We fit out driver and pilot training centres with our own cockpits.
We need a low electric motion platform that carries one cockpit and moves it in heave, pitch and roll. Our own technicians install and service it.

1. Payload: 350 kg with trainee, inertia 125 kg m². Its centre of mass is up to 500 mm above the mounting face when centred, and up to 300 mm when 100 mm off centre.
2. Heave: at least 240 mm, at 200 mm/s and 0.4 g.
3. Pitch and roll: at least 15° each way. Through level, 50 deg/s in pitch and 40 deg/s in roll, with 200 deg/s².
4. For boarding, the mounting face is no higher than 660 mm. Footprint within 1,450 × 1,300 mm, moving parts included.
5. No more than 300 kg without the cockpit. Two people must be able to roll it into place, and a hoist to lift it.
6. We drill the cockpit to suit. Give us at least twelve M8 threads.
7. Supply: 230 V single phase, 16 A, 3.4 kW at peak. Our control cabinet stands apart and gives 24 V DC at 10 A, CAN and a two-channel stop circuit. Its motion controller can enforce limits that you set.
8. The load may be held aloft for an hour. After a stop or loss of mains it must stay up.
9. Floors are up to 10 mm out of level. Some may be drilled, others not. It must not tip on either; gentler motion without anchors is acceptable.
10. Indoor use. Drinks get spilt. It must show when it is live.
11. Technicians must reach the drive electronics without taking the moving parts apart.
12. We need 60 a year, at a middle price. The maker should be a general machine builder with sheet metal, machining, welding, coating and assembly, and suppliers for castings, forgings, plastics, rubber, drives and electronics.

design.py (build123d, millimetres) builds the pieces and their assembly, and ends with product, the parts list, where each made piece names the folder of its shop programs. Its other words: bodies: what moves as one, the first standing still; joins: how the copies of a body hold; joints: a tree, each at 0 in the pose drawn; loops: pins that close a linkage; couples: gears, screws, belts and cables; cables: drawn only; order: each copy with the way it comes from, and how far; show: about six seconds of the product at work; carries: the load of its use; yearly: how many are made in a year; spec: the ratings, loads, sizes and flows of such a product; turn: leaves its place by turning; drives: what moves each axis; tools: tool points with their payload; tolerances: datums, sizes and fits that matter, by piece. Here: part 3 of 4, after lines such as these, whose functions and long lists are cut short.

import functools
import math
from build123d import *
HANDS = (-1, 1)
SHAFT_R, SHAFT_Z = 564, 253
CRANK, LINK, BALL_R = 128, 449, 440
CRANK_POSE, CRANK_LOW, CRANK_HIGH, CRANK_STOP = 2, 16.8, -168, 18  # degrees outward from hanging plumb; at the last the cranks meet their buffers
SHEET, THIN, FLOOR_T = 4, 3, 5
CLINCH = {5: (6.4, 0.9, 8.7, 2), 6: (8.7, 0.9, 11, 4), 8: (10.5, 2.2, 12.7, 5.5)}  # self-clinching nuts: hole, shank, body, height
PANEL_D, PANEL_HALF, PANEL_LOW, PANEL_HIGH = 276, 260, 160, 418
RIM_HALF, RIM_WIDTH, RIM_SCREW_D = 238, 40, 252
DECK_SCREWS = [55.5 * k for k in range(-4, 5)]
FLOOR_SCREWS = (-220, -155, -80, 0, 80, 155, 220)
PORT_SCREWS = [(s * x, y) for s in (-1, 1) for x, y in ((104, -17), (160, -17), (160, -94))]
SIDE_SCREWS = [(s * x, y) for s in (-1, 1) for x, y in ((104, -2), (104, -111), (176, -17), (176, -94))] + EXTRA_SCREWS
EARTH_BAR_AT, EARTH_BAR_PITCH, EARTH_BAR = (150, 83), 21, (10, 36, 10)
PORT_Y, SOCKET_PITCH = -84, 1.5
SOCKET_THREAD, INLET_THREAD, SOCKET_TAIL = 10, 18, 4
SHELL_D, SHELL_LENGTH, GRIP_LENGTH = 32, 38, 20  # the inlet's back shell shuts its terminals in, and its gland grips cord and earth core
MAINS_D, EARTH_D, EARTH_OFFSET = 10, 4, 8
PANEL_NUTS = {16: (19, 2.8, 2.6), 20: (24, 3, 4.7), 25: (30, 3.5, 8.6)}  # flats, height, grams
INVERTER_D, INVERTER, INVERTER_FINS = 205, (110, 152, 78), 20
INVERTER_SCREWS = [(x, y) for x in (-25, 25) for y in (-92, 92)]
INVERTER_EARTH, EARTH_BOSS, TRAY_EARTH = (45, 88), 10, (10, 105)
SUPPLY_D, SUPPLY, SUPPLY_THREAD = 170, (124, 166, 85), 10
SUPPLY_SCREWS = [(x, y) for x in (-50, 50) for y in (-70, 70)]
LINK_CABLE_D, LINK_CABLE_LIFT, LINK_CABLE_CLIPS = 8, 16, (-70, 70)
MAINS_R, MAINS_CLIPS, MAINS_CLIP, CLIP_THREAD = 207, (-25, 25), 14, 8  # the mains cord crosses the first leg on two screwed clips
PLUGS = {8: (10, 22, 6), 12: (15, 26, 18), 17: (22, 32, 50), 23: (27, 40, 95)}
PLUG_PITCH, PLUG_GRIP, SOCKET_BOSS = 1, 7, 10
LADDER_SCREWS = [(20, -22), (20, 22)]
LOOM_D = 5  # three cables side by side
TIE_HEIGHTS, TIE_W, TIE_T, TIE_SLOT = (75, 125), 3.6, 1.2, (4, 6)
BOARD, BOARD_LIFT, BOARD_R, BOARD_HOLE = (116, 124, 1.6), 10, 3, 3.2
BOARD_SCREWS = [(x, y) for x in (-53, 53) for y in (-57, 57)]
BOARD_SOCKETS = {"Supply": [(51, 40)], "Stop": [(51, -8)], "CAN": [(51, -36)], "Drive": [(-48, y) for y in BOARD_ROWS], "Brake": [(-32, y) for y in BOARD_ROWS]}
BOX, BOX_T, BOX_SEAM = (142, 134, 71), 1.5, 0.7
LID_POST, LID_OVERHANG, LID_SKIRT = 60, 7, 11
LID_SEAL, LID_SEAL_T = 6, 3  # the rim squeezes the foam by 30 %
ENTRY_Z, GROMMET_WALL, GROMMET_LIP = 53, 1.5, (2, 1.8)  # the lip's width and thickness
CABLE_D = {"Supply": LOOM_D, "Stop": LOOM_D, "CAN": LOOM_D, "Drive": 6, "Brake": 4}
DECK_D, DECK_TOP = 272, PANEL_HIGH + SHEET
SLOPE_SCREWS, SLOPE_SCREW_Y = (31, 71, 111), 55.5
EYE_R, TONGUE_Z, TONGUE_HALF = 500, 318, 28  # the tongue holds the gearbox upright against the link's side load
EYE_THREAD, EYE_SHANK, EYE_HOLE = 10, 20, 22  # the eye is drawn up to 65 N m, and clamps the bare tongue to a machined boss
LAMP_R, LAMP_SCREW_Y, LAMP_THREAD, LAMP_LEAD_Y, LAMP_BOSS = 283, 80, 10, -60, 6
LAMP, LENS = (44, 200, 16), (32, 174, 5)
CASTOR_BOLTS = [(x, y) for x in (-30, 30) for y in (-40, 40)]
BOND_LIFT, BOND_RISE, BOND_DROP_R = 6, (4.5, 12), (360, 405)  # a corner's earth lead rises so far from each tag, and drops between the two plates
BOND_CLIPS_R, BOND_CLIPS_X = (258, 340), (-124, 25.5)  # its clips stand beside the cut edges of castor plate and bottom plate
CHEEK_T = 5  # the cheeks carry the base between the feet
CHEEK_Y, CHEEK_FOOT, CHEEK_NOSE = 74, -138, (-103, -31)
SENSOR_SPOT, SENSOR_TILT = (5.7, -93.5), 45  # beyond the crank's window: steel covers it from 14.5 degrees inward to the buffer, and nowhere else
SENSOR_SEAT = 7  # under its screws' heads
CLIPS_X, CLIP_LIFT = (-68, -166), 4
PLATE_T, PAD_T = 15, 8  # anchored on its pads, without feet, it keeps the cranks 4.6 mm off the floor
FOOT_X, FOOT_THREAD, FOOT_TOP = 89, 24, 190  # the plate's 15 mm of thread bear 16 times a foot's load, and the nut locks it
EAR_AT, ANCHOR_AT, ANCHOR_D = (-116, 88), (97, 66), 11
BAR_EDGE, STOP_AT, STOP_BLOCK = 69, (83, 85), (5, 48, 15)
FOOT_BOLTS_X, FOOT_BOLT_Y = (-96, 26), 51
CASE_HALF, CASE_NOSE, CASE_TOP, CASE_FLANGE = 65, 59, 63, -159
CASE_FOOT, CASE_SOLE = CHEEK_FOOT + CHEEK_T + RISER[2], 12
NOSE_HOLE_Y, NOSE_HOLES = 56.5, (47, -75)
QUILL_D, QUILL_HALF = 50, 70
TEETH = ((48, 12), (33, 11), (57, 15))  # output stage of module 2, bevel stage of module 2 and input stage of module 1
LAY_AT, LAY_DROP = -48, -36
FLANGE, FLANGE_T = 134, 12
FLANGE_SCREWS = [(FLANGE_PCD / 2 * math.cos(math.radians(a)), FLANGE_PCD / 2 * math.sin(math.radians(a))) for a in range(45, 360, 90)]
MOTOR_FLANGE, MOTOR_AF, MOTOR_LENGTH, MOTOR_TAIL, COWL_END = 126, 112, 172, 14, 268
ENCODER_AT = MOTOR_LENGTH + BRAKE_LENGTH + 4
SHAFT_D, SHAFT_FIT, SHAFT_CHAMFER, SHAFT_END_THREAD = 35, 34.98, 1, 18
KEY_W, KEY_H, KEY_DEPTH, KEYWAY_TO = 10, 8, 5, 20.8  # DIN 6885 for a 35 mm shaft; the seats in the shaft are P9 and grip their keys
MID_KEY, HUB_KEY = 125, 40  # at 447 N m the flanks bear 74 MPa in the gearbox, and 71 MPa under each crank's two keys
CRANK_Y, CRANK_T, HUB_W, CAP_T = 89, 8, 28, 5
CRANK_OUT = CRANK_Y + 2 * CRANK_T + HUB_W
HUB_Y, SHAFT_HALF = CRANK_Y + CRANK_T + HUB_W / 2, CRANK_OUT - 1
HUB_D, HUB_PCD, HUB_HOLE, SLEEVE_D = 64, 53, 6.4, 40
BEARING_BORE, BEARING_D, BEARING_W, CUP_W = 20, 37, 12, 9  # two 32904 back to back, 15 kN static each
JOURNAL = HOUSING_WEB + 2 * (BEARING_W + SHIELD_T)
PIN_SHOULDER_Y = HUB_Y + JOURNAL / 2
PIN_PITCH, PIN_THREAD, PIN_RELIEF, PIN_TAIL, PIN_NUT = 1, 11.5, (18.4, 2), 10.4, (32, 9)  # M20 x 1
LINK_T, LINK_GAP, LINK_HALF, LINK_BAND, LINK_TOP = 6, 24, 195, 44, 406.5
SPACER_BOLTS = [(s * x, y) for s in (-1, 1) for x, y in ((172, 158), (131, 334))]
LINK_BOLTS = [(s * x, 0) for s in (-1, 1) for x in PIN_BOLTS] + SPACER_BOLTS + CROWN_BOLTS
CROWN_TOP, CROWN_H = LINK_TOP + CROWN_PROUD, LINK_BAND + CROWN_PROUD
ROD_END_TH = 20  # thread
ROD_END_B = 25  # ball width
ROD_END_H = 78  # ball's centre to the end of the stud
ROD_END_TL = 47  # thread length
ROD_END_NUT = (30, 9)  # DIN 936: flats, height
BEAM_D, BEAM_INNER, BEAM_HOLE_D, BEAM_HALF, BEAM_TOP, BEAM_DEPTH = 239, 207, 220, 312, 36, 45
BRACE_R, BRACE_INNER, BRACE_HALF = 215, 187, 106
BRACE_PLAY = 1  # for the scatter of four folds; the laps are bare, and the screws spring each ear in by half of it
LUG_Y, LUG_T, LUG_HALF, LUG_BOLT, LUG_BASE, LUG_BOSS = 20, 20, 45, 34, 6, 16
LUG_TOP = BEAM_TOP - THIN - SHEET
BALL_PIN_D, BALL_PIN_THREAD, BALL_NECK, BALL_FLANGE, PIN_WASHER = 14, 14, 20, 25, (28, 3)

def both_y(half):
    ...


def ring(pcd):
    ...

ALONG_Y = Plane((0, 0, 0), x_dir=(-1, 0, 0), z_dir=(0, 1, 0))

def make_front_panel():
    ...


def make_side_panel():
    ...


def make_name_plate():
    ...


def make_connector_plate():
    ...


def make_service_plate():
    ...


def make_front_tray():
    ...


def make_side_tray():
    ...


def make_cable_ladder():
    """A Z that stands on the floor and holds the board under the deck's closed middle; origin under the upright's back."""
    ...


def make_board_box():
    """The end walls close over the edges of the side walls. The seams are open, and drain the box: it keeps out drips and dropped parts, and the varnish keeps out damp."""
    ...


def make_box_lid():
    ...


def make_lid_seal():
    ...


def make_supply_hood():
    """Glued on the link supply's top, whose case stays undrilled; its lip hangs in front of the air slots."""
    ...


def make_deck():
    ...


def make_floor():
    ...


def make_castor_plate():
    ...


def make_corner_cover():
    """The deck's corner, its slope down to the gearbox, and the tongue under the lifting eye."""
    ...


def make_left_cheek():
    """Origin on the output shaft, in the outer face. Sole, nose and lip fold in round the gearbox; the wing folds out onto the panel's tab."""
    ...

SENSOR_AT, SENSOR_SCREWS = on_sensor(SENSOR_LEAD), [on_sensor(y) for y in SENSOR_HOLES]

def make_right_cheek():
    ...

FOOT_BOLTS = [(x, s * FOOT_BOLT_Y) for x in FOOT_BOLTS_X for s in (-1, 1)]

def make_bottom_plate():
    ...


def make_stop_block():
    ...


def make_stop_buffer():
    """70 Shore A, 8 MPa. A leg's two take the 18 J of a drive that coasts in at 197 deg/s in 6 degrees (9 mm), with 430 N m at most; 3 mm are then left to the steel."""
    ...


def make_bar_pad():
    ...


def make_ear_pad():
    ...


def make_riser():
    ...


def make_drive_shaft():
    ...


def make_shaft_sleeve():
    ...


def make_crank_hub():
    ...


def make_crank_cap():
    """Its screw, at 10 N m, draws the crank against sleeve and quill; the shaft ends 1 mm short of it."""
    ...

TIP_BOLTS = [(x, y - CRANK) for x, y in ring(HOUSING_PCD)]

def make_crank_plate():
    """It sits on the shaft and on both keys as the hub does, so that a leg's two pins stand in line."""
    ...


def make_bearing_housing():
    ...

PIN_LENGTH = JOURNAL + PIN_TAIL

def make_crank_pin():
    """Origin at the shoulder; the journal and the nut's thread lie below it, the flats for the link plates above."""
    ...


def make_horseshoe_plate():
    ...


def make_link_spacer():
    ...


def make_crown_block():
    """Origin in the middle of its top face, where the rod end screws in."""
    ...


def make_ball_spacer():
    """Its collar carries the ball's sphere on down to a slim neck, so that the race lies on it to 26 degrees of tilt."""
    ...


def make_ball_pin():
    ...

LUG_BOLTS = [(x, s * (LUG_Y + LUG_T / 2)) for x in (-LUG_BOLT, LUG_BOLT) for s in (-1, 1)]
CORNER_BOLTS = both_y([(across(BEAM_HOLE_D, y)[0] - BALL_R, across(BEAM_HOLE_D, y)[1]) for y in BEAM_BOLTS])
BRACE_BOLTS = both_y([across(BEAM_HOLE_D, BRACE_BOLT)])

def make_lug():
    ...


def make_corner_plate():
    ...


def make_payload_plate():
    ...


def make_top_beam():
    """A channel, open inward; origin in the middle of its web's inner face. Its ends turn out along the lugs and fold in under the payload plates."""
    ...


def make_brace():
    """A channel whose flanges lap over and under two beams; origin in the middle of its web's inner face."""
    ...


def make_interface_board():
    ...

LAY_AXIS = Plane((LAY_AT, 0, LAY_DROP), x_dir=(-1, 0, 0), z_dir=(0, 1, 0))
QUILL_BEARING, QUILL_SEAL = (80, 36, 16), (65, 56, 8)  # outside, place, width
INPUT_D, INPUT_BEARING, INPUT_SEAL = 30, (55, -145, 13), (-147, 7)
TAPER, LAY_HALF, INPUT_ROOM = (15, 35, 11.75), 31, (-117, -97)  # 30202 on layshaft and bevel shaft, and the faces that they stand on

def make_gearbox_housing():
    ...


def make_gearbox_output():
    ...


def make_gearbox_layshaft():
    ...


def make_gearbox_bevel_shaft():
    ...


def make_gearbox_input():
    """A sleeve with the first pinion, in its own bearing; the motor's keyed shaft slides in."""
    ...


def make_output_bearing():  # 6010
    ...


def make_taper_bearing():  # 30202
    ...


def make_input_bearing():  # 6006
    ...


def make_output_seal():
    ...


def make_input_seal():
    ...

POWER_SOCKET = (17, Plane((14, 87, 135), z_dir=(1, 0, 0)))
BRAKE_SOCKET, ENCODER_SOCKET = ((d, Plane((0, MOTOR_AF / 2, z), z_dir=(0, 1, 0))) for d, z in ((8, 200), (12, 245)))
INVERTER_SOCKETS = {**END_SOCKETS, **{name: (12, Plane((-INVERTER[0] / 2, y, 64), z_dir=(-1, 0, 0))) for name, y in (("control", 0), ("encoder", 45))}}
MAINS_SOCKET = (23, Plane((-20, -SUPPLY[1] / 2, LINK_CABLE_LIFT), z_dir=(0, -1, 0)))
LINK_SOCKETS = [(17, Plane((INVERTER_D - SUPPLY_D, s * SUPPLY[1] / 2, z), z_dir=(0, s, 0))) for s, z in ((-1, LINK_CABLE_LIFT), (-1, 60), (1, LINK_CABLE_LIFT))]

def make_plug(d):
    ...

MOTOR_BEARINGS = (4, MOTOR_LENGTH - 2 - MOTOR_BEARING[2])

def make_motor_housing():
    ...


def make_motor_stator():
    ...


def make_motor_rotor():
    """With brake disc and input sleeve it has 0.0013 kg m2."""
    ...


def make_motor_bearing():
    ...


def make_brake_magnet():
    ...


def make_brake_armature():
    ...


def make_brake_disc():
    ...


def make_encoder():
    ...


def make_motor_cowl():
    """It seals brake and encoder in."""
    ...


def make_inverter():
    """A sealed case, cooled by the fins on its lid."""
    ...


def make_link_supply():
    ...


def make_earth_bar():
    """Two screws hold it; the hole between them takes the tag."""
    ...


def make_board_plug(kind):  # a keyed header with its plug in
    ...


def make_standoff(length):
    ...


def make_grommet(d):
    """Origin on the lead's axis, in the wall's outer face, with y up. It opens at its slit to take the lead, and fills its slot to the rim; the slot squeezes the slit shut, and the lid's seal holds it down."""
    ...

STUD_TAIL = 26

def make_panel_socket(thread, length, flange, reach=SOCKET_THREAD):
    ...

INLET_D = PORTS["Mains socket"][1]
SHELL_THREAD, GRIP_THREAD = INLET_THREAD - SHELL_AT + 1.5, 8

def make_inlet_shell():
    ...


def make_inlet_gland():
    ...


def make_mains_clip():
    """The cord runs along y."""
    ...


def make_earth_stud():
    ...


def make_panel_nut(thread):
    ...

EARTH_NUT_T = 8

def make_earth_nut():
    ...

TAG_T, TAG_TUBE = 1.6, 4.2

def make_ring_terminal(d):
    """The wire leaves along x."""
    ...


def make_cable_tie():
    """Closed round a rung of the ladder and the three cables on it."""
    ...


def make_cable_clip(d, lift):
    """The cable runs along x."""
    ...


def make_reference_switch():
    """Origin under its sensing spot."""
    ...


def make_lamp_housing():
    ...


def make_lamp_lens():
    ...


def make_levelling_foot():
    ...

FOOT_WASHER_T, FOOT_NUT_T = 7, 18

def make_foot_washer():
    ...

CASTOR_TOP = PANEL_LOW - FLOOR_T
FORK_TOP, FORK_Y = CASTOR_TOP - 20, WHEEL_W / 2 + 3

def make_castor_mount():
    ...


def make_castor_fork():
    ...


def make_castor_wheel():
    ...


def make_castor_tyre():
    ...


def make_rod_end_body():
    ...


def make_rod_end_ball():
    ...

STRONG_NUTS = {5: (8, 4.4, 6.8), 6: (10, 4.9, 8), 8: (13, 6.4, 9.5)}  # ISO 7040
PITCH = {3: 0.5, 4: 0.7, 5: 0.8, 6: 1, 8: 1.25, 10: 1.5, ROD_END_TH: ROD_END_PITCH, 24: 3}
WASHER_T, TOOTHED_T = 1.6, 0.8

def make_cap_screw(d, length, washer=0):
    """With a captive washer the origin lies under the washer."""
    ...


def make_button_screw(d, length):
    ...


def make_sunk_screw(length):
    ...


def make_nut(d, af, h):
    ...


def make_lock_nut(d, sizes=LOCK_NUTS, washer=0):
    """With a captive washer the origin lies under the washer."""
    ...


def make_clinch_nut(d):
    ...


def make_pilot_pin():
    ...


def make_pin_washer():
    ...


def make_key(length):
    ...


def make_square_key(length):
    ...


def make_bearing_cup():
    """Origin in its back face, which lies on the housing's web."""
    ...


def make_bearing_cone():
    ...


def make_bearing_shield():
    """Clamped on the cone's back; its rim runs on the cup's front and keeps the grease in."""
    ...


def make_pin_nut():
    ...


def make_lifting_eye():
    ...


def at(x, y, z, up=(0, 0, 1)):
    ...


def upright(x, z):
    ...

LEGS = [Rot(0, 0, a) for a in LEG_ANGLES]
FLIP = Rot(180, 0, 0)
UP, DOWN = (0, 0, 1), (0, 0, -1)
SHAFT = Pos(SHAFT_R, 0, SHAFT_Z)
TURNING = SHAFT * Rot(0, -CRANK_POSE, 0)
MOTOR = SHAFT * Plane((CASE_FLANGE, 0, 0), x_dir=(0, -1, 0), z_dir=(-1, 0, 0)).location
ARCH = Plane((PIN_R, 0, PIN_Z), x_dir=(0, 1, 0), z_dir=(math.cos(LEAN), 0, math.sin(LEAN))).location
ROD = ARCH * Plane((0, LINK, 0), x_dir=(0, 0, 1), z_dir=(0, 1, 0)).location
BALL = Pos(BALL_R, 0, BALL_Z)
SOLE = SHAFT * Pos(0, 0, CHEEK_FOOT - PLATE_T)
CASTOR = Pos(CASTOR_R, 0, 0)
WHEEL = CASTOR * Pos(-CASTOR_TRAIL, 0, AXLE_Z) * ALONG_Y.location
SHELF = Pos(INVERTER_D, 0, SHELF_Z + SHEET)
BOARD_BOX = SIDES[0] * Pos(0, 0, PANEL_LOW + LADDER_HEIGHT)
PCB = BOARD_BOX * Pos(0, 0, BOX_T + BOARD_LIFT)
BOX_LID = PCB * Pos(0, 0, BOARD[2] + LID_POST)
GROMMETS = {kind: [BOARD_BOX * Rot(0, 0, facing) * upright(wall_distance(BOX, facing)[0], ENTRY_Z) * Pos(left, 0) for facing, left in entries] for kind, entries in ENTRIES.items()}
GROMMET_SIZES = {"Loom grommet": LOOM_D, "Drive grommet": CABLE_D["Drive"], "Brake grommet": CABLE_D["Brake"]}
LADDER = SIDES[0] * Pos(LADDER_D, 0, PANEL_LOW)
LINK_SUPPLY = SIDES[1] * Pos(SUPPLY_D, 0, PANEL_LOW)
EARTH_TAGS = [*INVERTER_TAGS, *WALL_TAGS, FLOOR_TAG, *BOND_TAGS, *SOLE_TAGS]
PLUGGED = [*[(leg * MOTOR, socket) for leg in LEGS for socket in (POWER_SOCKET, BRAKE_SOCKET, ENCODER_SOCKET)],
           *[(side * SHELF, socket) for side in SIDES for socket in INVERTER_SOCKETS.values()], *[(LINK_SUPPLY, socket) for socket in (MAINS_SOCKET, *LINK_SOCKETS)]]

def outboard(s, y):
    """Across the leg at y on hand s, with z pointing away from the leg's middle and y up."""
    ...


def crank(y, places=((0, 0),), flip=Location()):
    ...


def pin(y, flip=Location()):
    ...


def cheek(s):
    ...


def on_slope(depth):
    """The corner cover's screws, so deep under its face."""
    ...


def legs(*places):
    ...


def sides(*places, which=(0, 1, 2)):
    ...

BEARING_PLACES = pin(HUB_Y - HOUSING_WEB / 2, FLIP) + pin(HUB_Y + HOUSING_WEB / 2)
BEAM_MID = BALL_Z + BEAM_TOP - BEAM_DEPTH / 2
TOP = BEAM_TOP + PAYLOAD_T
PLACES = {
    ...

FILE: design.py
    "Deck screw": sides(*[Pos(RIM_SCREW_D, y, DECK_TOP) for y in DECK_SCREWS]),
    "Floor screw": sides(*[at(RIM_SCREW_D, y, PANEL_LOW - FLOOR_T, DOWN) for y in FLOOR_SCREWS]),
    "Inverter": sides(SHELF),
    "Inverter screw": sides(*[SHELF * Pos(x, y, 3) for x, y in INVERTER_SCREWS]),
    "Link supply": [LINK_SUPPLY],
    "Supply hood": [LINK_SUPPLY * Pos(0, 0, SUPPLY[2])],
    "Supply screw": [LINK_SUPPLY * at(x, y, -FLOOR_T, DOWN) for x, y in SUPPLY_SCREWS],
    **{f"M{size} plug": [unit * root.location * Pos(0, 0, SOCKET_BOSS) for unit, (d, root) in PLUGGED if d == size] for size in PLUGS},
    "Interface board": [PCB],
    "Board standoff": [PCB * Pos(x, y, -BOARD_LIFT) for x, y in BOARD_SCREWS],
    "Board box": [BOARD_BOX],
    "Box lid": [BOX_LID],
    "Lid seal": [BOX_LID * Pos(0, 0, -LID_SEAL_T)],
    "Lid post": [PCB * Pos(x, y, BOARD[2]) for x, y in BOARD_SCREWS],
    "Board screw": [BOX_LID * Pos(x, y, BOX_T) for x, y in BOARD_SCREWS],
    **{name: [place for kind, places in GROMMETS.items() if CABLE_D[kind] == d for place in places] for name, d in GROMMET_SIZES.items()},
    **{f"{kind} plug": [PCB * Pos(x, y, BOARD[2]) for x, y in places] for kind, places in BOARD_SOCKETS.items()},
    "Earth tag": EARTH_TAGS,
    "Earth screw": [tag * Pos(0, 0, TAG_T) for tag in EARTH_TAGS],
    "Cable ladder": [LADDER],
    "Ladder screw": [LADDER * Pos(x, y, THIN) for x, y in LADDER_SCREWS],
    "Control tie": [LADDER * Pos(0, 0, z) for z in TIE_HEIGHTS],
    "Floor clip": sides(*[Pos(INVERTER_D, y, PANEL_LOW) * Rot(0, 0, 90) for y in LINK_CABLE_CLIPS], which=[0]),
    "Castor plate": legs(Pos(0, 0, CASTOR_TOP)),
    "Castor mount": legs(CASTOR),
    "Castor fork": legs(CASTOR),
    "Castor wheel": legs(WHEEL),
    "Castor tyre": legs(WHEEL),
    "Castor bolt": legs(*[CASTOR * Pos(x, y, PANEL_LOW) for x, y in CASTOR_BOLTS]),
    "Castor nut": legs(*[CASTOR * at(x, y, CASTOR_TOP - 4, DOWN) for x, y in CASTOR_BOLTS]),
    "Corner cover": legs(Pos(0, 0, PANEL_HIGH)),
    "Cover screw": legs(*on_slope(0)),
    "Cheek nut": legs(*[place * FLIP for place in on_slope(SHEET + CHEEK_T)]),
    "Lifting eye": legs(Pos(EYE_R, 0, TONGUE_Z + SHEET)),
    "Lamp housing": legs(Pos(LAMP_R, 0, DECK_TOP)),
    "Lamp lens": legs(Pos(LAMP_R, 0, DECK_TOP + LAMP[2])),
    "Lamp screw": legs(*[at(LAMP_R, s * LAMP_SCREW_Y, PANEL_HIGH, DOWN) for s in HANDS]),
    "Left cheek": legs(cheek(1)),
    "Right cheek": legs(cheek(-1)),
    "Nose screw": legs(*[SHAFT * at(CASE_NOSE + CHEEK_T, s * NOSE_HOLE_Y, NOSE_HOLES[1], (1, 0, 0)) for s in HANDS]),
    "Reference switch": legs(cheek(-1) * Pos(*SENSOR_SPOT) * Rot(0, 0, SENSOR_TILT)),
    "Switch screw": legs(*[cheek(-1) * Pos(x, y, SENSOR_SEAT) for x, y in SENSOR_SCREWS]),
    "Cable clip": legs(*[cheek(-1) * Pos(x, SENSOR_AT[1], -CHEEK_T) * FLIP for x in CLIPS_X]),
    "Bottom plate": legs(SOLE),
    "Bond clip": legs(*[Pos(r, 0, PANEL_LOW) for r in BOND_CLIPS_R], *[SOLE * Pos(x, 0, PLATE_T) for x in BOND_CLIPS_X]),
    "Stop block": legs(*[SOLE * Pos(STOP_AT[0] + STOP_BLOCK[0] / 2, s * (STOP_AT[1] + STOP_BLOCK[1] / 2), PLATE_T) for s in HANDS]),
    "Stop buffer": legs(*[SOLE * Pos(STOP_AT[0], s * (STOP_AT[1] + STOP_BLOCK[1] / 2), 0) for s in HANDS]),
    "Bar pad": legs(SOLE * FLIP, SOLE * Pos(0, 0, -PAD_T)),
    "Ear pad": legs(*[SOLE * Pos(x, y, -PAD_T) for x, y in both_y([EAR_AT])]),
    "Riser": legs(*[SHAFT * Pos(sum(FOOT_BOLTS_X) / 2, s * FOOT_BOLT_Y, CHEEK_FOOT + CHEEK_T) for s in HANDS]),
    "Gearbox bolt": legs(*[SOLE * at(x, y, 0.04, DOWN) for x, y in FOOT_BOLTS]),
    "Gearbox nut": legs(*[SHAFT * Pos(x, y, CASE_FOOT + CASE_SOLE) for x, y in FOOT_BOLTS]),
    "Levelling foot": legs(Pos(SHAFT_R + FOOT_X, 0, 0) * Rot(0, 0, 90)),
    "Foot washer": legs(SOLE * Pos(FOOT_X, 0, PLATE_T)),
    "Foot nut": legs(SOLE * Pos(FOOT_X, 0, PLATE_T + FOOT_WASHER_T)),
    "Gearbox housing": legs(SHAFT),
    "Gearbox output": legs(TURNING),
    "Gearbox layshaft": legs(SHAFT),
    "Gearbox bevel shaft": legs(SHAFT),
    "Gearbox input": legs(SHAFT),
    "Output bearing": legs(*[SHAFT * outboard(s, QUILL_BEARING[1]) for s in HANDS]),
    "Output seal": legs(*[SHAFT * outboard(s, QUILL_SEAL[1]) for s in HANDS]),
    "Taper bearing": legs(*[SHAFT * Pos(LAY_AT, 0, LAY_DROP) * outboard(s, LAY_HALF) for s in HANDS], *[SHAFT * at(x, 0, LAY_DROP, (s, 0, 0)) for s, x in zip(HANDS, INPUT_ROOM)]),
    "Input bearing": legs(SHAFT * at(INPUT_BEARING[1], 0, 0, (1, 0, 0))),
    "Input seal": legs(SHAFT * at(INPUT_SEAL[0], 0, 0, (-1, 0, 0))),
    "Motor housing": legs(MOTOR),
    "Motor stator": legs(MOTOR),
    "Motor rotor": legs(MOTOR),
    "Motor bearing": legs(*[MOTOR * Pos(0, 0, z) for z in MOTOR_BEARINGS]),
    "Brake magnet": legs(MOTOR * Pos(0, 0, MOTOR_LENGTH)),
    "Brake armature": legs(MOTOR * Pos(0, 0, MOTOR_LENGTH)),
    "Brake disc": legs(MOTOR * Pos(0, 0, MOTOR_LENGTH)),
    "Encoder": legs(MOTOR * Pos(0, 0, ENCODER_AT)),
    "Motor cowl": legs(MOTOR),
    "Motor screw": legs(*[MOTOR * Pos(x, y, FLANGE_T) for x, y in FLANGE_SCREWS]),
    "Drive shaft": legs(TURNING),
    "Gearbox key": legs(TURNING * Pos(0, 0, SHAFT_D / 2 - KEY_DEPTH)),
    "Hub key": legs(*[TURNING * Rot(0, a, 0) * Pos(0, s * HUB_Y, SHAFT_D / 2 - KEY_DEPTH) for a in (0, 180) for s in HANDS]),
    "Shaft sleeve": legs(*crank(QUILL_HALF)),
    "Crank plate": legs(*crank(CRANK_Y), *crank(CRANK_OUT - CRANK_T)),
    "Crank hub": legs(*crank(CRANK_Y + CRANK_T)),
    "Crank cap": legs(*crank(CRANK_OUT)),
    "Bearing housing": legs(*crank(CRANK_Y + CRANK_T, [(0, -CRANK)])),
    "Hub bolt": legs(*crank(CRANK_OUT + CAP_T, ring(HUB_PCD))),
    "Hub nut": legs(*crank(CRANK_Y, ring(HUB_PCD), FLIP)),
    "Housing bolt": legs(*crank(CRANK_OUT, TIP_BOLTS)),
    "Housing nut": legs(*crank(CRANK_Y, TIP_BOLTS, FLIP)),
    "Shaft screw": legs(*crank(CRANK_OUT + CAP_T)),
    "Pin bearing outer": legs(*BEARING_PLACES),
    "Pin bearing inner": legs(*BEARING_PLACES),
    "Bearing shield": legs(*BEARING_PLACES),
    "Crank pin": legs(*pin(PIN_SHOULDER_Y)),
    "Pin nut": legs(*pin(PIN_SHOULDER_Y - JOURNAL, FLIP)),
    "Horseshoe plate": legs(ARCH * Pos(0, 0, -LINK_GAP / 2 - LINK_T), ARCH * Pos(0, 0, LINK_GAP / 2)),

    "Link spacer": legs(*[ARCH * Pos(x, y, -LINK_GAP / 2) for x, y in SPACER_BOLTS]),
    "Crown block": legs(ARCH * Pos(0, CROWN_TOP, 0)),
    "Link bolt": legs(*[ARCH * Pos(x, y, LINK_GAP / 2 + LINK_T) for x, y in LINK_BOLTS]),
    "Link nut": legs(*[ARCH * at(x, y, -LINK_GAP / 2 - LINK_T, DOWN) for x, y in LINK_BOLTS]),
    "Rod end": legs(ROD),
    "Rod end ball": legs(ROD),
    "Rod end nut": legs(ARCH * Pos(0, CROWN_TOP, 0) * ALONG_Y.location),
    "Ball spacer": legs(*[BALL * outboard(s, ROD_END_B / 2) for s in HANDS]),
    "Ball pin": legs(BALL * outboard(1, 0)),
    "Pin washer": legs(*[BALL * outboard(s, LUG_Y + LUG_T) for s in HANDS]),
    "Pin screw": legs(*[BALL * outboard(s, LUG_Y + LUG_T + PIN_WASHER[1]) for s in HANDS]),
    "Lug": legs(*[BALL * outboard(s, LUG_Y) for s in HANDS]),
    "Corner plate": legs(BALL * Pos(0, 0, LUG_TOP)),
    "Payload plate": legs(BALL * Pos(0, 0, BEAM_TOP)),
    "Lug bolt": legs(*[BALL * Pos(x, y, TOP - 0.04) for x, y in LUG_BOLTS]),
    "Lug nut": legs(*[BALL * at(x, y, LUG_BASE, DOWN) for x, y in LUG_BOLTS]),
    "Corner bolt": legs(*[BALL * Pos(x, y, TOP - 0.04) for x, y in CORNER_BOLTS]),
    "Corner nut": legs(*[BALL * at(x, y, LUG_TOP, DOWN) for x, y in CORNER_BOLTS]),
    "Top beam": sides(upright(BEAM_D - THIN, BEAM_MID)),
    "Brace": legs(upright(BRACE_R - THIN, BEAM_MID)),
    "Brace screw": legs(*[at(x, y, BEAM_MID + s * ((BEAM_DEPTH + BRACE_PLAY) / 2 + THIN), (0, 0, s)) for s in (1, -1) for x, y in BRACE_BOLTS]),
    "Brace nut": legs(*[at(x, y, BEAM_MID + s * (BEAM_DEPTH / 2 - THIN), (0, 0, -s)) for s in (1, -1) for x, y in BRACE_BOLTS]),
}


def placed(name, piece):
    return [place * piece for place in PLACES[name]]


if __name__ == "__main__":
    assembly = Compound(children=[
        *placed("Floor", make_floor()),  # Floor
        *placed("Deck", make_deck()),  # Deck
        *placed("Front panel", make_front_panel()),  # Front panel
        *placed("Side panel", make_side_panel()),  # Side panel
        *placed("Front tray", make_front_tray()),  # Front tray
        *placed("Side tray", make_side_tray()),  # Side tray
        *placed("Name plate", make_name_plate()),  # Name plate
        *placed("Connector plate", make_connector_plate()),  # Connector plate
        *placed("Service plate", make_service_plate()),  # Service plate
        *placed("Front tray screw", make_button_screw(5, 12)),  # Front tray screw
        *placed("Tray nut", make_clinch_nut(5)),  # Tray nut
        *placed("Name plate screw", make_button_screw(4, 8)),  # Name plate screw
        *placed("Side tray screw", make_button_screw(4, 8)),  # Side tray screw
        *placed("Earth bar", make_earth_bar()),  # Earth bar
        *placed("Earth bar screw", make_button_screw(5, 12)),  # Earth bar screw
        *placed("CAN socket", make_panel_socket(16, 22, 20)),  # CAN socket
        *placed("Stop socket", make_panel_socket(20, 28, 24)),  # Stop socket
        *placed("Logic socket", make_panel_socket(20, 22, 24)),  # Logic socket
        *placed("Mains socket", make_panel_socket(INLET_D, 32, 33, INLET_THREAD)),  # Mains socket
        *placed("Earth stud", make_earth_stud()),  # Earth stud
        *placed("M16 panel nut", make_panel_nut(16)),  # M16 panel nut
        *placed("M20 panel nut", make_panel_nut(20)),  # M20 panel nut
        *placed("M25 panel nut", make_panel_nut(25)),  # M25 panel nut
        *placed("Inlet shell", make_inlet_shell()),  # Inlet shell
        *placed("Inlet gland", make_inlet_gland()),  # Inlet gland
        *placed("Mains clip", make_mains_clip()),  # Mains clip
        *placed("Clip screw", make_cap_screw(4, 12)),  # Clip screw
        *placed("Earth nut", make_earth_nut()),  # Earth nut
        *placed("Stud tag", make_ring_terminal(8)),  # Stud tag
        *placed("Pilot pin", make_pilot_pin()),  # Pilot pin
        *placed("Rim nut", make_clinch_nut(6)),  # Rim nut
        *placed("Clinch nut", make_clinch_nut(8)),  # Clinch nut
        *placed("Cheek bolt", make_cap_screw(8, 16)),  # Cheek bolt
        *placed("Deck screw", make_cap_screw(6, 16, WASHER_T)),  # Deck screw
        *placed("Floor screw", make_cap_screw(6, 16)),  # Floor screw
        *placed("Inverter", make_inverter()),  # Inverter
        *placed("Inverter screw", make_cap_screw(4, 8)),  # Inverter screw
        *placed("Link supply", make_link_supply()),  # Link supply
        *placed("Supply hood", make_supply_hood()),  # Supply hood
        *placed("Supply screw", make_cap_screw(4, 12)),  # Supply screw
        *placed("M8 plug", make_plug(8)),  # M8 plug
        *placed("M12 plug", make_plug(12)),  # M12 plug
        *placed("M17 plug", make_plug(17)),  # M17 plug
        *placed("M23 plug", make_plug(23)),  # M23 plug
        *placed("Interface board", make_interface_board()),  # Interface board
        *placed("Board standoff", make_standoff(BOARD_LIFT)),  # Board standoff
        *placed("Board box", make_board_box()),  # Board box
        *placed("Box lid", make_box_lid()),  # Box lid
        *placed("Lid seal", make_lid_seal()),  # Lid seal
        *placed("Lid post", make_standoff(LID_POST)),  # Lid post
        *placed("Loom grommet", make_grommet(LOOM_D)),  # Loom grommet
        *placed("Drive grommet", make_grommet(CABLE_D["Drive"])),  # Drive grommet
        *placed("Brake grommet", make_grommet(CABLE_D["Brake"])),  # Brake grommet
        *placed("Board screw", make_cap_screw(3, 6)),  # Board screw
        *placed("Supply plug", make_board_plug("Supply")),  # Supply plug
        *placed("Stop plug", make_board_plug("Stop")),  # Stop plug
        *placed("CAN plug", make_board_plug("CAN")),  # CAN plug
        *placed("Drive plug", make_board_plug("Drive")),  # Drive plug
        *placed("Brake plug", make_board_plug("Brake")),  # Brake plug
        *placed("Earth tag", make_ring_terminal(4)),  # Earth tag
        *placed("Earth screw", make_cap_screw(4, 10, TOOTHED_T)),  # Earth screw
        *placed("Cable ladder", make_cable_ladder()),  # Cable ladder
        *placed("Ladder screw", make_cap_screw(4, 8)),  # Ladder screw
        *placed("Control tie", make_cable_tie()),  # Control tie
        *placed("Floor clip", make_cable_clip(LINK_CABLE_D, LINK_CABLE_LIFT)),  # Floor clip
        *placed("Castor plate", make_castor_plate()),  # Castor plate
        *placed("Castor mount", make_castor_mount()),  # Castor mount
        *placed("Castor fork", make_castor_fork()),  # Castor fork
        *placed("Castor wheel", make_castor_wheel()),  # Castor wheel
        *placed("Castor tyre", make_castor_tyre()),  # Castor tyre
        *placed("Castor bolt", make_button_screw(8, 20)),  # Castor bolt
        *placed("Castor nut", make_lock_nut(8)),  # Castor nut
        *placed("Corner cover", make_corner_cover()),  # Corner cover
        *placed("Cover screw", make_cap_screw(6, 16, WASHER_T)),  # Cover screw
        *placed("Cheek nut", make_clinch_nut(6)),  # Cheek nut
        *placed("Lifting eye", make_lifting_eye()),  # Lifting eye
        *placed("Lamp housing", make_lamp_housing()),  # Lamp housing
        *placed("Lamp lens", make_lamp_lens()),  # Lamp lens
        *placed("Lamp screw", make_button_screw(4, 12)),  # Lamp screw
        *placed("Left cheek", make_left_cheek()),  # Left cheek
        *placed("Right cheek", make_right_cheek()),  # Right cheek
        *placed("Nose screw", make_cap_screw(8, 16)),  # Nose screw
        *placed("Reference switch", make_reference_switch()),  # Reference switch
        *placed("Switch screw", make_cap_screw(3, 12)),  # Switch screw
        *placed("Cable clip", make_cable_clip(3, CLIP_LIFT)),  # Cable clip
        *placed("Bottom plate", make_bottom_plate()),  # Bottom plate
        *placed("Bond clip", make_cable_clip(EARTH_D, BOND_LIFT)),  # Bond clip
        *placed("Stop block", make_stop_block()),  # Stop block
        *placed("Stop buffer", make_stop_buffer()),  # Stop buffer
        *placed("Bar pad", make_bar_pad()),  # Bar pad
        *placed("Ear pad", make_ear_pad()),  # Ear pad
        *placed("Riser", make_riser()),  # Riser
        *placed("Gearbox bolt", make_sunk_screw(75)),  # Gearbox bolt
        *placed("Gearbox nut", make_lock_nut(8)),  # Gearbox nut
        *placed("Levelling foot", make_levelling_foot()),  # Levelling foot
        *placed("Foot washer", make_foot_washer()),  # Foot washer
        *placed("Foot nut", make_nut(FOOT_THREAD, 32, FOOT_NUT_T)),  # Foot nut
        *placed("Gearbox housing", make_gearbox_housing()),  # Gearbox housing
        *placed("Gearbox output", make_gearbox_output()),  # Gearbox output
        *placed("Gearbox layshaft", make_gearbox_layshaft()),  # Gearbox layshaft
        *placed("Gearbox bevel shaft", make_gearbox_bevel_shaft()),  # Gearbox bevel shaft
        *placed("Gearbox input", make_gearbox_input()),  # Gearbox input
        *placed("Output bearing", make_output_bearing()),  # Output bearing
        *placed("Output seal", make_output_seal()),  # Output seal
        *placed("Taper bearing", make_taper_bearing()),  # Taper bearing
        *placed("Input bearing", make_input_bearing()),  # Input bearing
        *placed("Input seal", make_input_seal()),  # Input seal
        *placed("Motor housing", make_motor_housing()),  # Motor housing
        *placed("Motor stator", make_motor_stator()),  # Motor stator
        *placed("Motor rotor", make_motor_rotor()),  # Motor rotor
        *placed("Motor bearing", make_motor_bearing()),  # Motor bearing
        *placed("Brake magnet", make_brake_magnet()),  # Brake magnet
        *placed("Brake armature", make_brake_armature()),  # Brake armature
        *placed("Brake disc", make_brake_disc()),  # Brake disc
        *placed("Encoder", make_encoder()),  # Encoder
        *placed("Motor cowl", make_motor_cowl()),  # Motor cowl
        *placed("Motor screw", make_cap_screw(8, 22)),  # Motor screw
        *placed("Drive shaft", make_drive_shaft()),  # Drive shaft
        *placed("Gearbox key", make_key(MID_KEY)),  # Gearbox key
        *placed("Hub key", make_square_key(HUB_KEY)),  # Hub key
        *placed("Shaft sleeve", make_shaft_sleeve()),  # Shaft sleeve
        *placed("Crank plate", make_crank_plate()),  # Crank plate
        *placed("Crank hub", make_crank_hub()),  # Crank hub
        *placed("Crank cap", make_crank_cap()),  # Crank cap
        *placed("Bearing housing", make_bearing_housing()),  # Bearing housing
        *placed("Hub bolt", make_cap_screw(6, 60)),  # Hub bolt
        *placed("Hub nut", make_lock_nut(6, STRONG_NUTS)),  # Hub nut
        *placed("Housing bolt", make_cap_screw(5, 55)),  # Housing bolt
        *placed("Housing nut", make_lock_nut(5, STRONG_NUTS)),  # Housing nut
        *placed("Shaft screw", make_cap_screw(8, 22, WASHER_T)),  # Shaft screw
        *placed("Pin bearing outer", make_bearing_cup()),  # Pin bearing outer
        *placed("Pin bearing inner", make_bearing_cone()),  # Pin bearing inner
        *placed("Bearing shield", make_bearing_shield()),  # Bearing shield
        *placed("Crank pin", make_crank_pin()),  # Crank pin
        *placed("Pin nut", make_pin_nut()),  # Pin nut
        *placed("Horseshoe plate", make_horseshoe_plate()),  # Horseshoe plate
        *placed("Link spacer", make_link_spacer()),  # Link spacer
        *placed("Crown block", make_crown_block()),  # Crown block
        *placed("Link bolt", make_cap_screw(8, 50)),  # Link bolt
        *placed("Link nut", make_lock_nut(8, STRONG_NUTS)),  # Link nut
        *placed("Rod end", make_rod_end_body()),  # Rod end
        *placed("Rod end ball", make_rod_end_ball()),  # Rod end ball
        *placed("Rod end nut", make_nut(ROD_END_TH, *ROD_END_NUT)),  # Rod end nut
        *placed("Ball spacer", make_ball_spacer()),  # Ball spacer
        *placed("Ball pin", make_ball_pin()),  # Ball pin
        *placed("Pin washer", make_pin_washer()),  # Pin washer
        *placed("Pin screw", make_cap_screw(8, 14)),  # Pin screw
        *placed("Lug", make_lug()),  # Lug
        *placed("Corner plate", make_corner_plate()),  # Corner plate
        *placed("Payload plate", make_payload_plate()),  # Payload plate
        *placed("Lug bolt", make_sunk_screw(55)),  # Lug bolt
        *placed("Lug nut", make_lock_nut(8, STRONG_NUTS, WASHER_T)),  # Lug nut
        *placed("Corner bolt", make_sunk_screw(30)),  # Corner bolt
        *placed("Corner nut", make_clinch_nut(8)),  # Corner nut
        *placed("Top beam", make_top_beam()),  # Top beam
        *placed("Brace", make_brace()),  # Brace
        *placed("Brace screw", make_button_screw(6, 16)),  # Brace screw
        *placed("Brace nut", make_lock_nut(6)),  # Brace nut
    ])


# ======================================================================== product
def copies(*names, leg=None):
    """The copies of these pieces: all, or those of one leg or side."""
    found = []
    for name in names:
        count = len(PLACES[name])
        numbers = range(count) if leg is None else range(leg * count // 3, (leg + 1) * count // 3)
        found += [f"{name}-{n + 1}" for n in numbers]
    return found


def place_of(copy):
    name, _, number = copy.rpartition("-")
    return PLACES[name][int(number) - 1]


def point(frame, x=0, y=0, z=0):
    return [round(v, 4) for v in (frame * Pos(x, y, z)).position]


def way(frame, x=0, y=0, z=0):
    return [round(v, 6) + 0 for v in (frame * Pos(x, y, z)).position - frame.position]


def made(name, material, finish):
    return {"folder": name.lower().replace(" ", "_"), "material": material, "finish": finish}


def thread(male, d, start, end, pitch=None):
    return {"male": male, "d": d, "pitch": pitch or PITCH[d], "from": list(start), "to": list(end)}


def bought(name, material, finish, grams, *threads):
    return {"bought": name, "material": material, "finish": finish, "grams": grams, **({"threads": list(threads)} if threads else {})}


def washer_screw(d, length, grams):
    return bought(f"socket cap screw M{d} x {length} with captive washer and {PATCH}", "zinc steel", "zinc steel", grams, thread(True, d, (0, 0, 0), (0, 0, WASHER_T - length)))


def socket(name, d, grams, reach=SOCKET_THREAD):
    return bought(name, "PA6-GF30", "black plastic", grams, thread(True, d, (0, 0, 0), (0, 0, -reach), SOCKET_PITCH))


def strong_nut(d, grams, washer=0):
    return bought(f"lock nut ISO 7040 M{d}, class 10" + (", with captive washer" if washer else ""), "zinc steel", "zinc steel", grams, thread(False, d, (0, 0, 0), (0, 0, washer + STRONG_NUTS[d][2])))


def socket_threads(*sockets):
    return [thread(True, d, point(root.location), point(root.location, z=SOCKET_BOSS), PLUG_PITCH) for d, root in sockets]


POWDER, BLACKENED, CASE_PAINT = "#2b2d2f paint", "blackened steel", "#2c3238 paint"
GEARBOX = "helical-bevel gearbox, 45.6:1, 450 N m, hollow shaft 35, input FF130 with 19 bore, reduced backlash"
BRAKE_MOTOR = "permanent-magnet servo motor, 1.5 kW, 2000 rpm, 7 N m down to standstill, self-cooled, IP65, flange FF130, with winding sensor, encoder and 24 V spring brake 12 N m"
PIN_BEARING = "taper roller bearing 32904, 20 x 37 x 12"
CASTOR_UNIT, ROD_END_UNIT, LAMP_UNIT = "swivel castor, 110 x 36 polyurethane, 200 kg", "rod end M20 x 1.5, male, right-hand, bore 20, 42.5 kN, tempered steel with rolled thread", "LED warning lamp, red, 24 V 3 W, lead with M8 plug"
# Screws are class 8.8, and 10.9 with class 10 nuts in cranks, links and lugs
STANDARD = {
    "ISO7380 M6x16": ["Brace screw"], "ISO7380 M8x20": ["Castor bolt"],
    "ISO4762 M5x55": ["Housing bolt"], "ISO4762 M6x60": ["Hub bolt"], "ISO4762 M8x50": ["Link bolt"],
    "ISO10642 M8x55": ["Lug bolt"], "ISO10642 M8x75": ["Gearbox bolt"],
    "ISO7040 M6": ["Brace nut"], "ISO7040 M8": ["Castor nut", "Gearbox nut"],
    "CLINCH M5": ["Tray nut"], "CLINCH M6": ["Rim nut", "Cheek nut"],
}
# These have no lock nut, and are bought with a polyamide patch on one side of the thread; the other side bears bare, and bonds the panels
PATCH = "thread lock patch DIN 267-28"
PATCHED = {
    "ISO7380 M4x8": ["Name plate screw", "Side tray screw"], "ISO7380 M4x12": ["Lamp screw"], "ISO7380 M5x12": ["Front tray screw", "Earth bar screw"],
    "ISO4762 M3x12": ["Switch screw"], "ISO4762 M4x8": ["Inverter screw", "Ladder screw"], "ISO4762 M4x12": ["Supply screw", "Clip screw"], "ISO4762 M6x16": ["Floor screw"],
    "ISO4762 M8x14": ["Pin screw"], "ISO4762 M8x16": ["Cheek bolt", "Nose screw"], "ISO4762 M8x22": ["Motor screw"], "ISO10642 M8x30": ["Corner bolt"],
}
MADE = [
    ("mild steel S235", POWDER, ["Floor", "Deck", "Front panel", "Side panel", "Front tray", "Side tray", "Name plate", "Connector plate", "Service plate", "Castor plate",
                                 "Bottom plate", "Stop block", "Riser", "Corner plate", "Top beam", "Brace", "Cable ladder"]),
    ("structural steel S355", POWDER, ["Horseshoe plate", "Payload plate"]),
    ("structural steel S355MC", POWDER, ["Corner cover", "Left cheek", "Right cheek"]),
    ("structural steel S355", BLACKENED, ["Crank plate", "Crank cap"]),
    ("steel C45", BLACKENED, ["Crank hub", "Bearing housing", "Crown block", "Lug"]),
    ("free-cutting steel 11SMnPb30", BLACKENED, ["Link spacer"]),
    ("alloy steel 42CrMo4", BLACKENED, ["Drive shaft", "Crank pin", "Ball pin", "Ball spacer"]),
    ("stainless steel 304", "stainless steel", ["Shaft sleeve"]),
    ("rubber NBR", "black rubber", ["Bar pad", "Ear pad"]),
    ("TPU", "black rubber", ["Stop buffer"]),
    ("FR4", "black", ["Interface board"]),
    ("steel DC01", POWDER, ["Board box", "Box lid", "Supply hood"]),
    ("foam", "black rubber", ["Lid seal"]),
]
EYE_X, EYE_SEAT = EYE_R - SHAFT_R, TONGUE_Z - SHAFT_Z
PIECES = {
    **{name: made(name, material, finish) for material, finish, names in MADE for name in names},
    **{name: {"bought": size, "finish": "zinc steel"} for size, names in STANDARD.items() for name in names},
    **{name: {"bought": f"{size} with {PATCH}", "finish": "zinc steel"} for size, names in PATCHED.items() for name in names},
    "Pin bearing outer": bought(PIN_BEARING, "bearing steel", "steel", 17),
    "Pin bearing inner": bought(PIN_BEARING, "bearing steel", "steel", 39),
    "Bearing shield": bought("steel grease ring for bearing 32904", "zinc steel", "zinc steel", 2),
    "Pin nut": bought("self-locking slotted shaft nut M20 x 1, 32 x 9", "zinc steel", "zinc steel", 26, thread(False, BEARING_BORE, (0, 0, 0), (0, 0, PIN_NUT[1]), PIN_PITCH)),
    "Housing nut": strong_nut(5, 1.4), "Hub nut": strong_nut(6, 3), "Link nut": strong_nut(8, 6), "Lug nut": strong_nut(8, 8, WASHER_T),
    "Pilot pin": bought("self-clinching pilot pin 6 x 10", "stainless steel", "stainless steel", 2),
    "Deck screw": washer_screw(6, 16, 7), "Cover screw": washer_screw(6, 16, 7), "Shaft screw": washer_screw(8, 22, 16),
    **{name: bought("self-clinching nut M8", "zinc steel", "zinc steel", 4, thread(False, 8, (0, 0, -CLINCH[8][1]), (0, 0, CLINCH[8][3]))) for name in ("Clinch nut", "Corner nut")},
    "Pin washer": bought("washer ISO 7094 M8, 28 x 3", "zinc steel", "zinc steel", 13),
    "Gearbox key": bought("parallel key DIN 6885 A 10 x 8 x 125", "steel C45", "steel", 77),
    "Hub key": bought("parallel key DIN 6885 B 10 x 8 x 40", "steel C45", "steel", 25),
    "Lifting eye": bought(f"high-tensile eye bolt M10 x 20, class 10.9, 230 kg, with {PATCH}", "zinc steel", "zinc steel", 110, thread(True, EYE_THREAD, (0, 0, 0), (0, 0, -EYE_SHANK))),
    "Levelling foot": bought("levelling foot M24 x 150, base 60, 2000 kg", "stainless steel", "stainless steel", 1200, thread(True, FOOT_THREAD, (0, 0, 43), (0, 0, FOOT_TOP - 9))),
    "Foot nut": bought("lock nut M24, 32 across flats", "stainless steel", "stainless steel", 60, thread(False, FOOT_THREAD, (0, 0, 0), (0, 0, FOOT_NUT_T))),
    "Foot washer": bought("conical seat washer 25 x 44", "stainless steel", "stainless steel", 40),
    "Castor mount": bought(CASTOR_UNIT, "zinc steel", "zinc steel", 450),
    "Castor fork": bought(CASTOR_UNIT, "zinc steel", "zinc steel", 450),
    "Castor wheel": bought(CASTOR_UNIT, "aluminium", "aluminium", 400),
    "Castor tyre": bought(CASTOR_UNIT, "polyurethane", "#b8242a plastic", 70),
    "Rod end": bought(ROD_END_UNIT, "zinc steel", "zinc steel", 246.3, thread(True, ROD_END_TH, (0, 0, -ROD_END_H), (0, 0, ROD_END_TL - ROD_END_H))),
    "Rod end ball": bought(ROD_END_UNIT, "bearing steel", "chrome", 93.7),
    "Rod end nut": bought("thin nut DIN 936 M20 x 1.5", "zinc steel", "zinc steel", 33, thread(False, ROD_END_TH, (0, 0, 0), (0, 0, ROD_END_NUT[1]))),
    "Gearbox housing": bought(GEARBOX, "cast iron", CASE_PAINT, 15500, thread(False, EYE_THREAD, (EYE_X, 0, EYE_SEAT), (EYE_X, 0, EYE_SEAT - EYE_HOLE)),
                              *[thread(False, 8, (CASE_NOSE, s * NOSE_HOLE_Y, z), (CASE_NOSE - 16, s * NOSE_HOLE_Y, z)) for s in HANDS for z in NOSE_HOLES],
                              *[thread(False, 8, (CASE_FLANGE, y, z), (CASE_FLANGE + FLANGE_T, y, z)) for y, z in FLANGE_SCREWS]),
    "Gearbox output": bought(GEARBOX, "case-hardened steel", "steel", 2640),
    "Gearbox layshaft": bought(GEARBOX, "case-hardened steel", "steel", 490),
    "Gearbox bevel shaft": bought(GEARBOX, "case-hardened steel", "steel", 390),
    "Gearbox input": bought(GEARBOX, "case-hardened steel", "steel", 170),
    "Output bearing": bought(GEARBOX, "bearing steel", "steel", 260),
    "Output seal": bought(GEARBOX, "rubber NBR", "black rubber", 16),
    "Taper bearing": bought(GEARBOX, "bearing steel", "steel", 53),
    "Input bearing": bought(GEARBOX, "bearing steel", "steel", 116),
    "Input seal": bought(GEARBOX, "rubber NBR", "black rubber", 18),
    "Motor housing": bought(BRAKE_MOTOR, "aluminium", CASE_PAINT, 1900, *socket_threads(POWER_SOCKET)),
    "Motor stator": bought(BRAKE_MOTOR, "steel and copper", "copper", 4300),
    "Motor rotor": bought(BRAKE_MOTOR, "steel", "steel", 2730),
    "Motor bearing": bought(BRAKE_MOTOR, "bearing steel", "steel", 106),
    "Brake magnet": bought(BRAKE_MOTOR, "steel", "zinc steel", 1280),
    "Brake armature": bought(BRAKE_MOTOR, "steel", "steel", 350),
    "Brake disc": bought(BRAKE_MOTOR, "aluminium", BLACKENED, 145),
    "Encoder": bought(BRAKE_MOTOR, "aluminium", "aluminium", 250),
    "Motor cowl": bought(BRAKE_MOTOR, "aluminium", CASE_PAINT, 310, *socket_threads(BRAKE_SOCKET, ENCODER_SOCKET)),
    "Inverter": bought("servo inverter 1.5 kW for a 400 V DC link, 5 A and 10 A peak, IP65, with safe torque off, safely limited speed and position, and CAN", "aluminium", "dark grey paint", 1900,
                       thread(False, 4, (*INVERTER_EARTH, EARTH_BOSS), (*INVERTER_EARTH, 0)), *socket_threads(*INVERTER_SOCKETS.values())),
    "Link supply": bought("DC link supply 230 V to 400 V, 3.4 kW, power factor corrected, with mains filter, chopper and blown 400 W braking resistor with thermal switch", "aluminium", "dark grey paint", 3200,
                          *[thread(False, 4, (x, y, 0), (x, y, SUPPLY_THREAD)) for x, y in SUPPLY_SCREWS], *socket_threads(MAINS_SOCKET, *LINK_SOCKETS)),
    **{f"M{d} plug": bought(f"circular plug M{d} x {PLUG_PITCH}, keyed, IP67, with cord grip", "brass", "nickel", grams, thread(False, d, (0, 0, -PLUG_GRIP), (0, 0, 0), PLUG_PITCH))
       for d, (_, _, grams) in PLUGS.items()},
    "Earth bar": bought("earth terminal bar, 2 x M5 and M4", "brass", "brass", 27,
                        *[thread(False, d, (0, y, EARTH_BAR[2]), (0, y, 0)) for d, y in ((5, -EARTH_BAR_PITCH / 2), (4, 0), (5, EARTH_BAR_PITCH / 2))]),
    "Earth stud": bought("earth stud M8 with nuts and washers", "brass", "brass", 40, thread(True, 8, (0, 0, 0), (0, 0, -STUD_TAIL))),
    "Earth nut": bought("serrated flange nut DIN 6923 M8", "zinc steel", "zinc steel", 7, thread(False, 8, (0, 0, 0), (0, 0, EARTH_NUT_T))),
    "Board screw": bought("self-sealing screw M3 x 6, with an O-ring let into the underside of its head", "stainless steel", "stainless steel", 0.7, thread(True, 3, (0, 0, 0), (0, 0, -6))),
    "Earth screw": bought("combination screw M4 x 10 with captive toothed washer", "zinc steel", "zinc steel", 2, thread(True, 4, (0, 0, 0), (0, 0, TOOTHED_T - 10))),
    "CAN socket": socket("panel socket M16, 5 pins, keyed", 16, 15),

    "Stop socket": socket("panel socket M20, 6 pins, keyed", 20, 25),
    "Logic socket": socket("panel socket M20, 2 pins, keyed, 24 V 10 A", 20, 25),
    "Mains socket": socket("panel inlet M25, 2 pins and earth, keyed, 230 V 20 A", INLET_D, 45, INLET_THREAD),
    "Inlet shell": bought("back shell, threaded M25 x 1.5 at both ends, IP67", "PA6-GF30", "black plastic", 16,
                          *[thread(False, INLET_D, (0, 0, a), (0, 0, b), SOCKET_PITCH) for a, b in ((0, SHELL_THREAD), (SHELL_LENGTH, SHELL_LENGTH - SHELL_THREAD))]),
    "Inlet gland": bought("cable gland M25 x 1.5, IP68, with cord grip and a seal for two cables, 10 and 4 mm", "PA6", "black plastic", 15, thread(True, INLET_D, (0, 0, 0), (0, 0, -GRIP_THREAD), SOCKET_PITCH)),
    "Mains clip": bought("stand-off cable clip, nylon, for 10 mm, with M4 insert", "PA66", "black plastic", 4, thread(False, 4, (0, 0, 0), (0, 0, CLIP_THREAD))),
    **{f"M{d} panel nut": bought(f"hex lock nut M{d}x{SOCKET_PITCH}, {af} across flats, {h} high", "brass", "nickel", grams, thread(False, d, (0, 0, 0), (0, 0, h), SOCKET_PITCH))
       for d, (af, h, grams) in PANEL_NUTS.items()},
    "Earth tag": bought("bare ring terminal 2.5 mm2, M4", "copper, tinned", "tin", 1.2),
    "Stud tag": bought("bare ring terminal 2.5 mm2, M8", "copper, tinned", "tin", 2.6),
    "Control tie": {**bought("cable tie 3.6 x 140, nylon, 180 N", "PA66", "black plastic", 0.7), "flexible": True},
    "Floor clip": bought("self-adhesive stand-off cable clip, nylon, for 8 mm", "PA66", "black plastic", 3),
    "Bond clip": bought("self-adhesive stand-off cable clip, nylon, for 4 mm", "PA66", "black plastic", 0.6),
    "Cable clip": bought("self-adhesive cable clip, nylon, for 3 mm", "PA66", "black plastic", 0.4),
    "Reference switch": bought("inductive proximity switch, flat, 24 V, 6 mm, lead with M8 plug", "PBT-GF30", "black plastic", 20),
    "Lamp housing": bought(LAMP_UNIT, "ABS", "black plastic", 110, *[thread(False, 4, (0, s * LAMP_SCREW_Y, 0), (0, s * LAMP_SCREW_Y, LAMP_THREAD)) for s in HANDS]),
    "Lamp lens": bought(LAMP_UNIT, "PC", "#c8140f plastic", 30),
    **{name: bought(f"hexagon standoff M3 x {length}, male-female", "brass", "nickel", grams, thread(True, 3, (0, 0, 0), (0, 0, -6)), thread(False, 3, (0, 0, length), (0, 0, length - 7)))
       for name, length, grams in (("Board standoff", BOARD_LIFT, 2), ("Lid post", LID_POST, 13))},
    **{name: {**bought(f"slit slide-in rubber grommet, bore {d}, for an open slot {d + 2 * GROMMET_WALL:g} wide in a {BOX_T} mm panel", "rubber", "black rubber", 1.4), "flexible": True} for name, d in GROMMET_SIZES.items()},
    **{f"{kind} plug": bought(f"keyed header with plug, {series}", "PA6", "white plastic", 2)
       for kind, series in (("Supply", "VH 2 pins"), ("Brake", "VH 2 pins"), ("Stop", "XH 6 pins"), ("CAN", "XH 3 pins"), ("Drive", "XH 10 pins"))},
}
PIECES["Crown block"]["threads"] = [thread(False, ROD_END_TH, (0, 0, 0), (0, -CROWN_H, 0))]
PIECES["Crank pin"]["threads"] = [thread(True, BEARING_BORE, (0, 0, -PIN_LENGTH), (0, 0, PIN_THREAD - PIN_LENGTH), PIN_PITCH)]

CRANK_PIECES = ["Crank plate", "Crank hub", "Crank cap", "Bearing housing", "Hub bolt", "Hub nut", "Housing bolt", "Housing nut", "Pin bearing outer"]
MOVING = {
    "crank": ["Gearbox output", "Drive shaft", "Gearbox key", "Hub key", "Shaft sleeve", "Shaft screw", *CRANK_PIECES],
    "link": ["Horseshoe plate", "Crank pin", "Pin bearing inner", "Bearing shield", "Pin nut", "Link spacer", "Crown block", "Link bolt", "Link nut", "Rod end", "Rod end nut"],
    "layshaft": ["Gearbox layshaft"], "bevel shaft": ["Gearbox bevel shaft"], "rotor": ["Motor rotor", "Gearbox input", "Brake disc"],
    "castor": ["Castor fork"], "wheel": ["Castor wheel", "Castor tyre"],
}
PLATFORM = ["Payload plate", "Top beam", "Brace", "Corner plate", "Lug", "Rod end ball", "Ball spacer", "Ball pin", "Pin washer", "Pin screw",
            "Lug bolt", "Lug nut", "Corner bolt", "Corner nut", "Brace screw", "Brace nut"]
CRANK_RANGE = [CRANK_POSE - CRANK_LOW, CRANK_POSE - CRANK_HIGH]  # a positive turn swings the pins inward and lifts the corner


def hinge(body, k, on, frame, axis, **more):
    return {"name": f"{body} {k + 1}", "type": "hinge", "on": on, "moves": f"{body} {k + 1}", "at": point(LEGS[k] * frame), "axis": way(LEGS[k], *axis), **more}


def joints(k):
    return [hinge("crank", k, "base", SHAFT, (0, 1, 0), range=CRANK_RANGE),
            hinge("link", k, f"crank {k + 1}", ARCH, (0, 1, 0)),  # its bearings turn all round; the top frame keeps it within about half a turn
            hinge("layshaft", k, "base", SHAFT * LAY_AXIS.location, (0, 1, 0)),
            hinge("bevel shaft", k, "base", SHAFT * Pos(sum(INPUT_ROOM) / 2, 0, LAY_DROP), (1, 0, 0)),
            hinge("rotor", k, "base", MOTOR, (1, 0, 0)),
            hinge("castor", k, "base", CASTOR * Pos(0, 0, FORK_TOP), UP),
            hinge("wheel", k, f"castor {k + 1}", WHEEL, (0, 1, 0))]


def gearing(k):
    chain = [("crank", "Gearbox output"), ("layshaft", "Gearbox layshaft"), ("bevel shaft", "Gearbox bevel shaft"), ("rotor", "Gearbox input")]
    return [{"follows": f"{b} {k + 1}", "drive": f"{a} {k + 1}", "ratio": -wheel / pinion, "between": copies(follower, driver, leg=k), "unit": True}
            for (a, driver), (b, follower), (wheel, pinion) in zip(chain, chain[1:], TEETH)]


def cheek_nuts(k, n):
    """Those of one cheek; n is 0 on the right hand and 1 on the left."""
    return copies("Cheek nut", leg=k)[n * len(SLOPE_SCREWS):(n + 1) * len(SLOPE_SCREWS)]


def bond_clips(k):
    """Those of a leg's castor plate, and those of its bottom plate."""
    clips = copies("Bond clip", leg=k)
    return clips[:len(BOND_CLIPS_R)], clips[len(BOND_CLIPS_R):]


def joins():
    found = [[copy, "Interface board-1", "solder"] for copy in copies(*[f"{kind} plug" for kind in BOARD_SOCKETS])]  # the header is soldered, its plug pulls off
    found += [[nut, "Front tray-1", "press"] for nut in copies("Tray nut")]
    found += [[tie, "Cable ladder-1", "tie"] for tie in copies("Control tie")]
    found += [[clip, "Floor-1", "glue"] for clip in copies("Floor clip")]
    found += [["Lid seal-1", "Box lid-1", "glue"], ["Supply hood-1", "Link supply-1", "glue"]]
    for k, wall_copy in enumerate(("Side panel-1", "Side panel-2", "Front panel-1")):
        plate, cheeks = f"Bottom plate-{k + 1}", copies("Right cheek", "Left cheek", leg=k)
        found += [[nut, wall_copy, "press"] for nut in copies("Clinch nut", "Rim nut", "Pilot pin", leg=k)]
        found += [[nut, f"Corner plate-{k + 1}", "press"] for nut in copies("Corner nut", leg=k)]
        found += [[nut, cheek_copy, "press"] for n, cheek_copy in enumerate(cheeks) for nut in cheek_nuts(k, n)]
        found += [[clip, cheeks[0], "glue"] for clip in copies("Cable clip", leg=k)]
        found += [[clip, seat, "glue"] for clips, seat in zip(bond_clips(k), (f"Castor plate-{k + 1}", plate)) for clip in clips]
        found += [[copy, plate, "weld"] for copy in copies("Stop block", leg=k)]
        found += [[copy, block_copy, "glue"] for copy, block_copy in zip(copies("Stop buffer", leg=k), copies("Stop block", leg=k))]
        found += [[copy, plate, "glue"] for copy in copies("Stop buffer", "Bar pad", "Ear pad", leg=k)]
        found += [[copy, seat, "press"] for copy, seat in zip(copies("Pin bearing outer", leg=k), copies("Bearing housing", leg=k) * 2)]
    return found


# ---- Order of assembly
def put(names, direction=None, travel=60):
    return {"put": list(names), **({"from": list(direction), "travel": travel} if direction else {})}


def axially(names, travel, sign=1):
    """Steps that bring each copy in along its own z."""
    ways = {}
    for copy in names:
        ways.setdefault(tuple(round(v, 5) + 0 for v in way(place_of(copy), z=sign)), []).append(copy)
    return [put(group, direction, travel) for direction, group in ways.items()]


def group(name, steps, direction, travel):
    return [{"group": name, "steps": steps}, put(["@" + name], direction, travel)]


def at_leg(name, k, count):
    """The screws in the ends of the two walls that meet at a leg."""
    return copies(name, leg=k)[-count:] + copies(name, leg=(k + 1) % 3)[:count]


def tagged(*tags, path=None):
    numbers = [EARTH_TAGS.index(tag) + 1 for tag in tags]
    names = [f"Earth tag-{n}" for n in numbers]
    return [*([{"put": names, "path": path}] if path else axially(names, 20)), *axially([f"Earth screw-{n}" for n in numbers], 260 if path else 120)]


def tray_screws(k):
    """Those of a side's tray, and those of the plate in its window."""
    if k == 2:
        return copies("Front tray screw"), copies("Name plate screw")
    count = len(SIDE_SCREWS + PORT_SCREWS)
    screws = copies("Side tray screw")[k * count:(k + 1) * count]
    return screws[:len(SIDE_SCREWS)], screws[len(SIDE_SCREWS):]
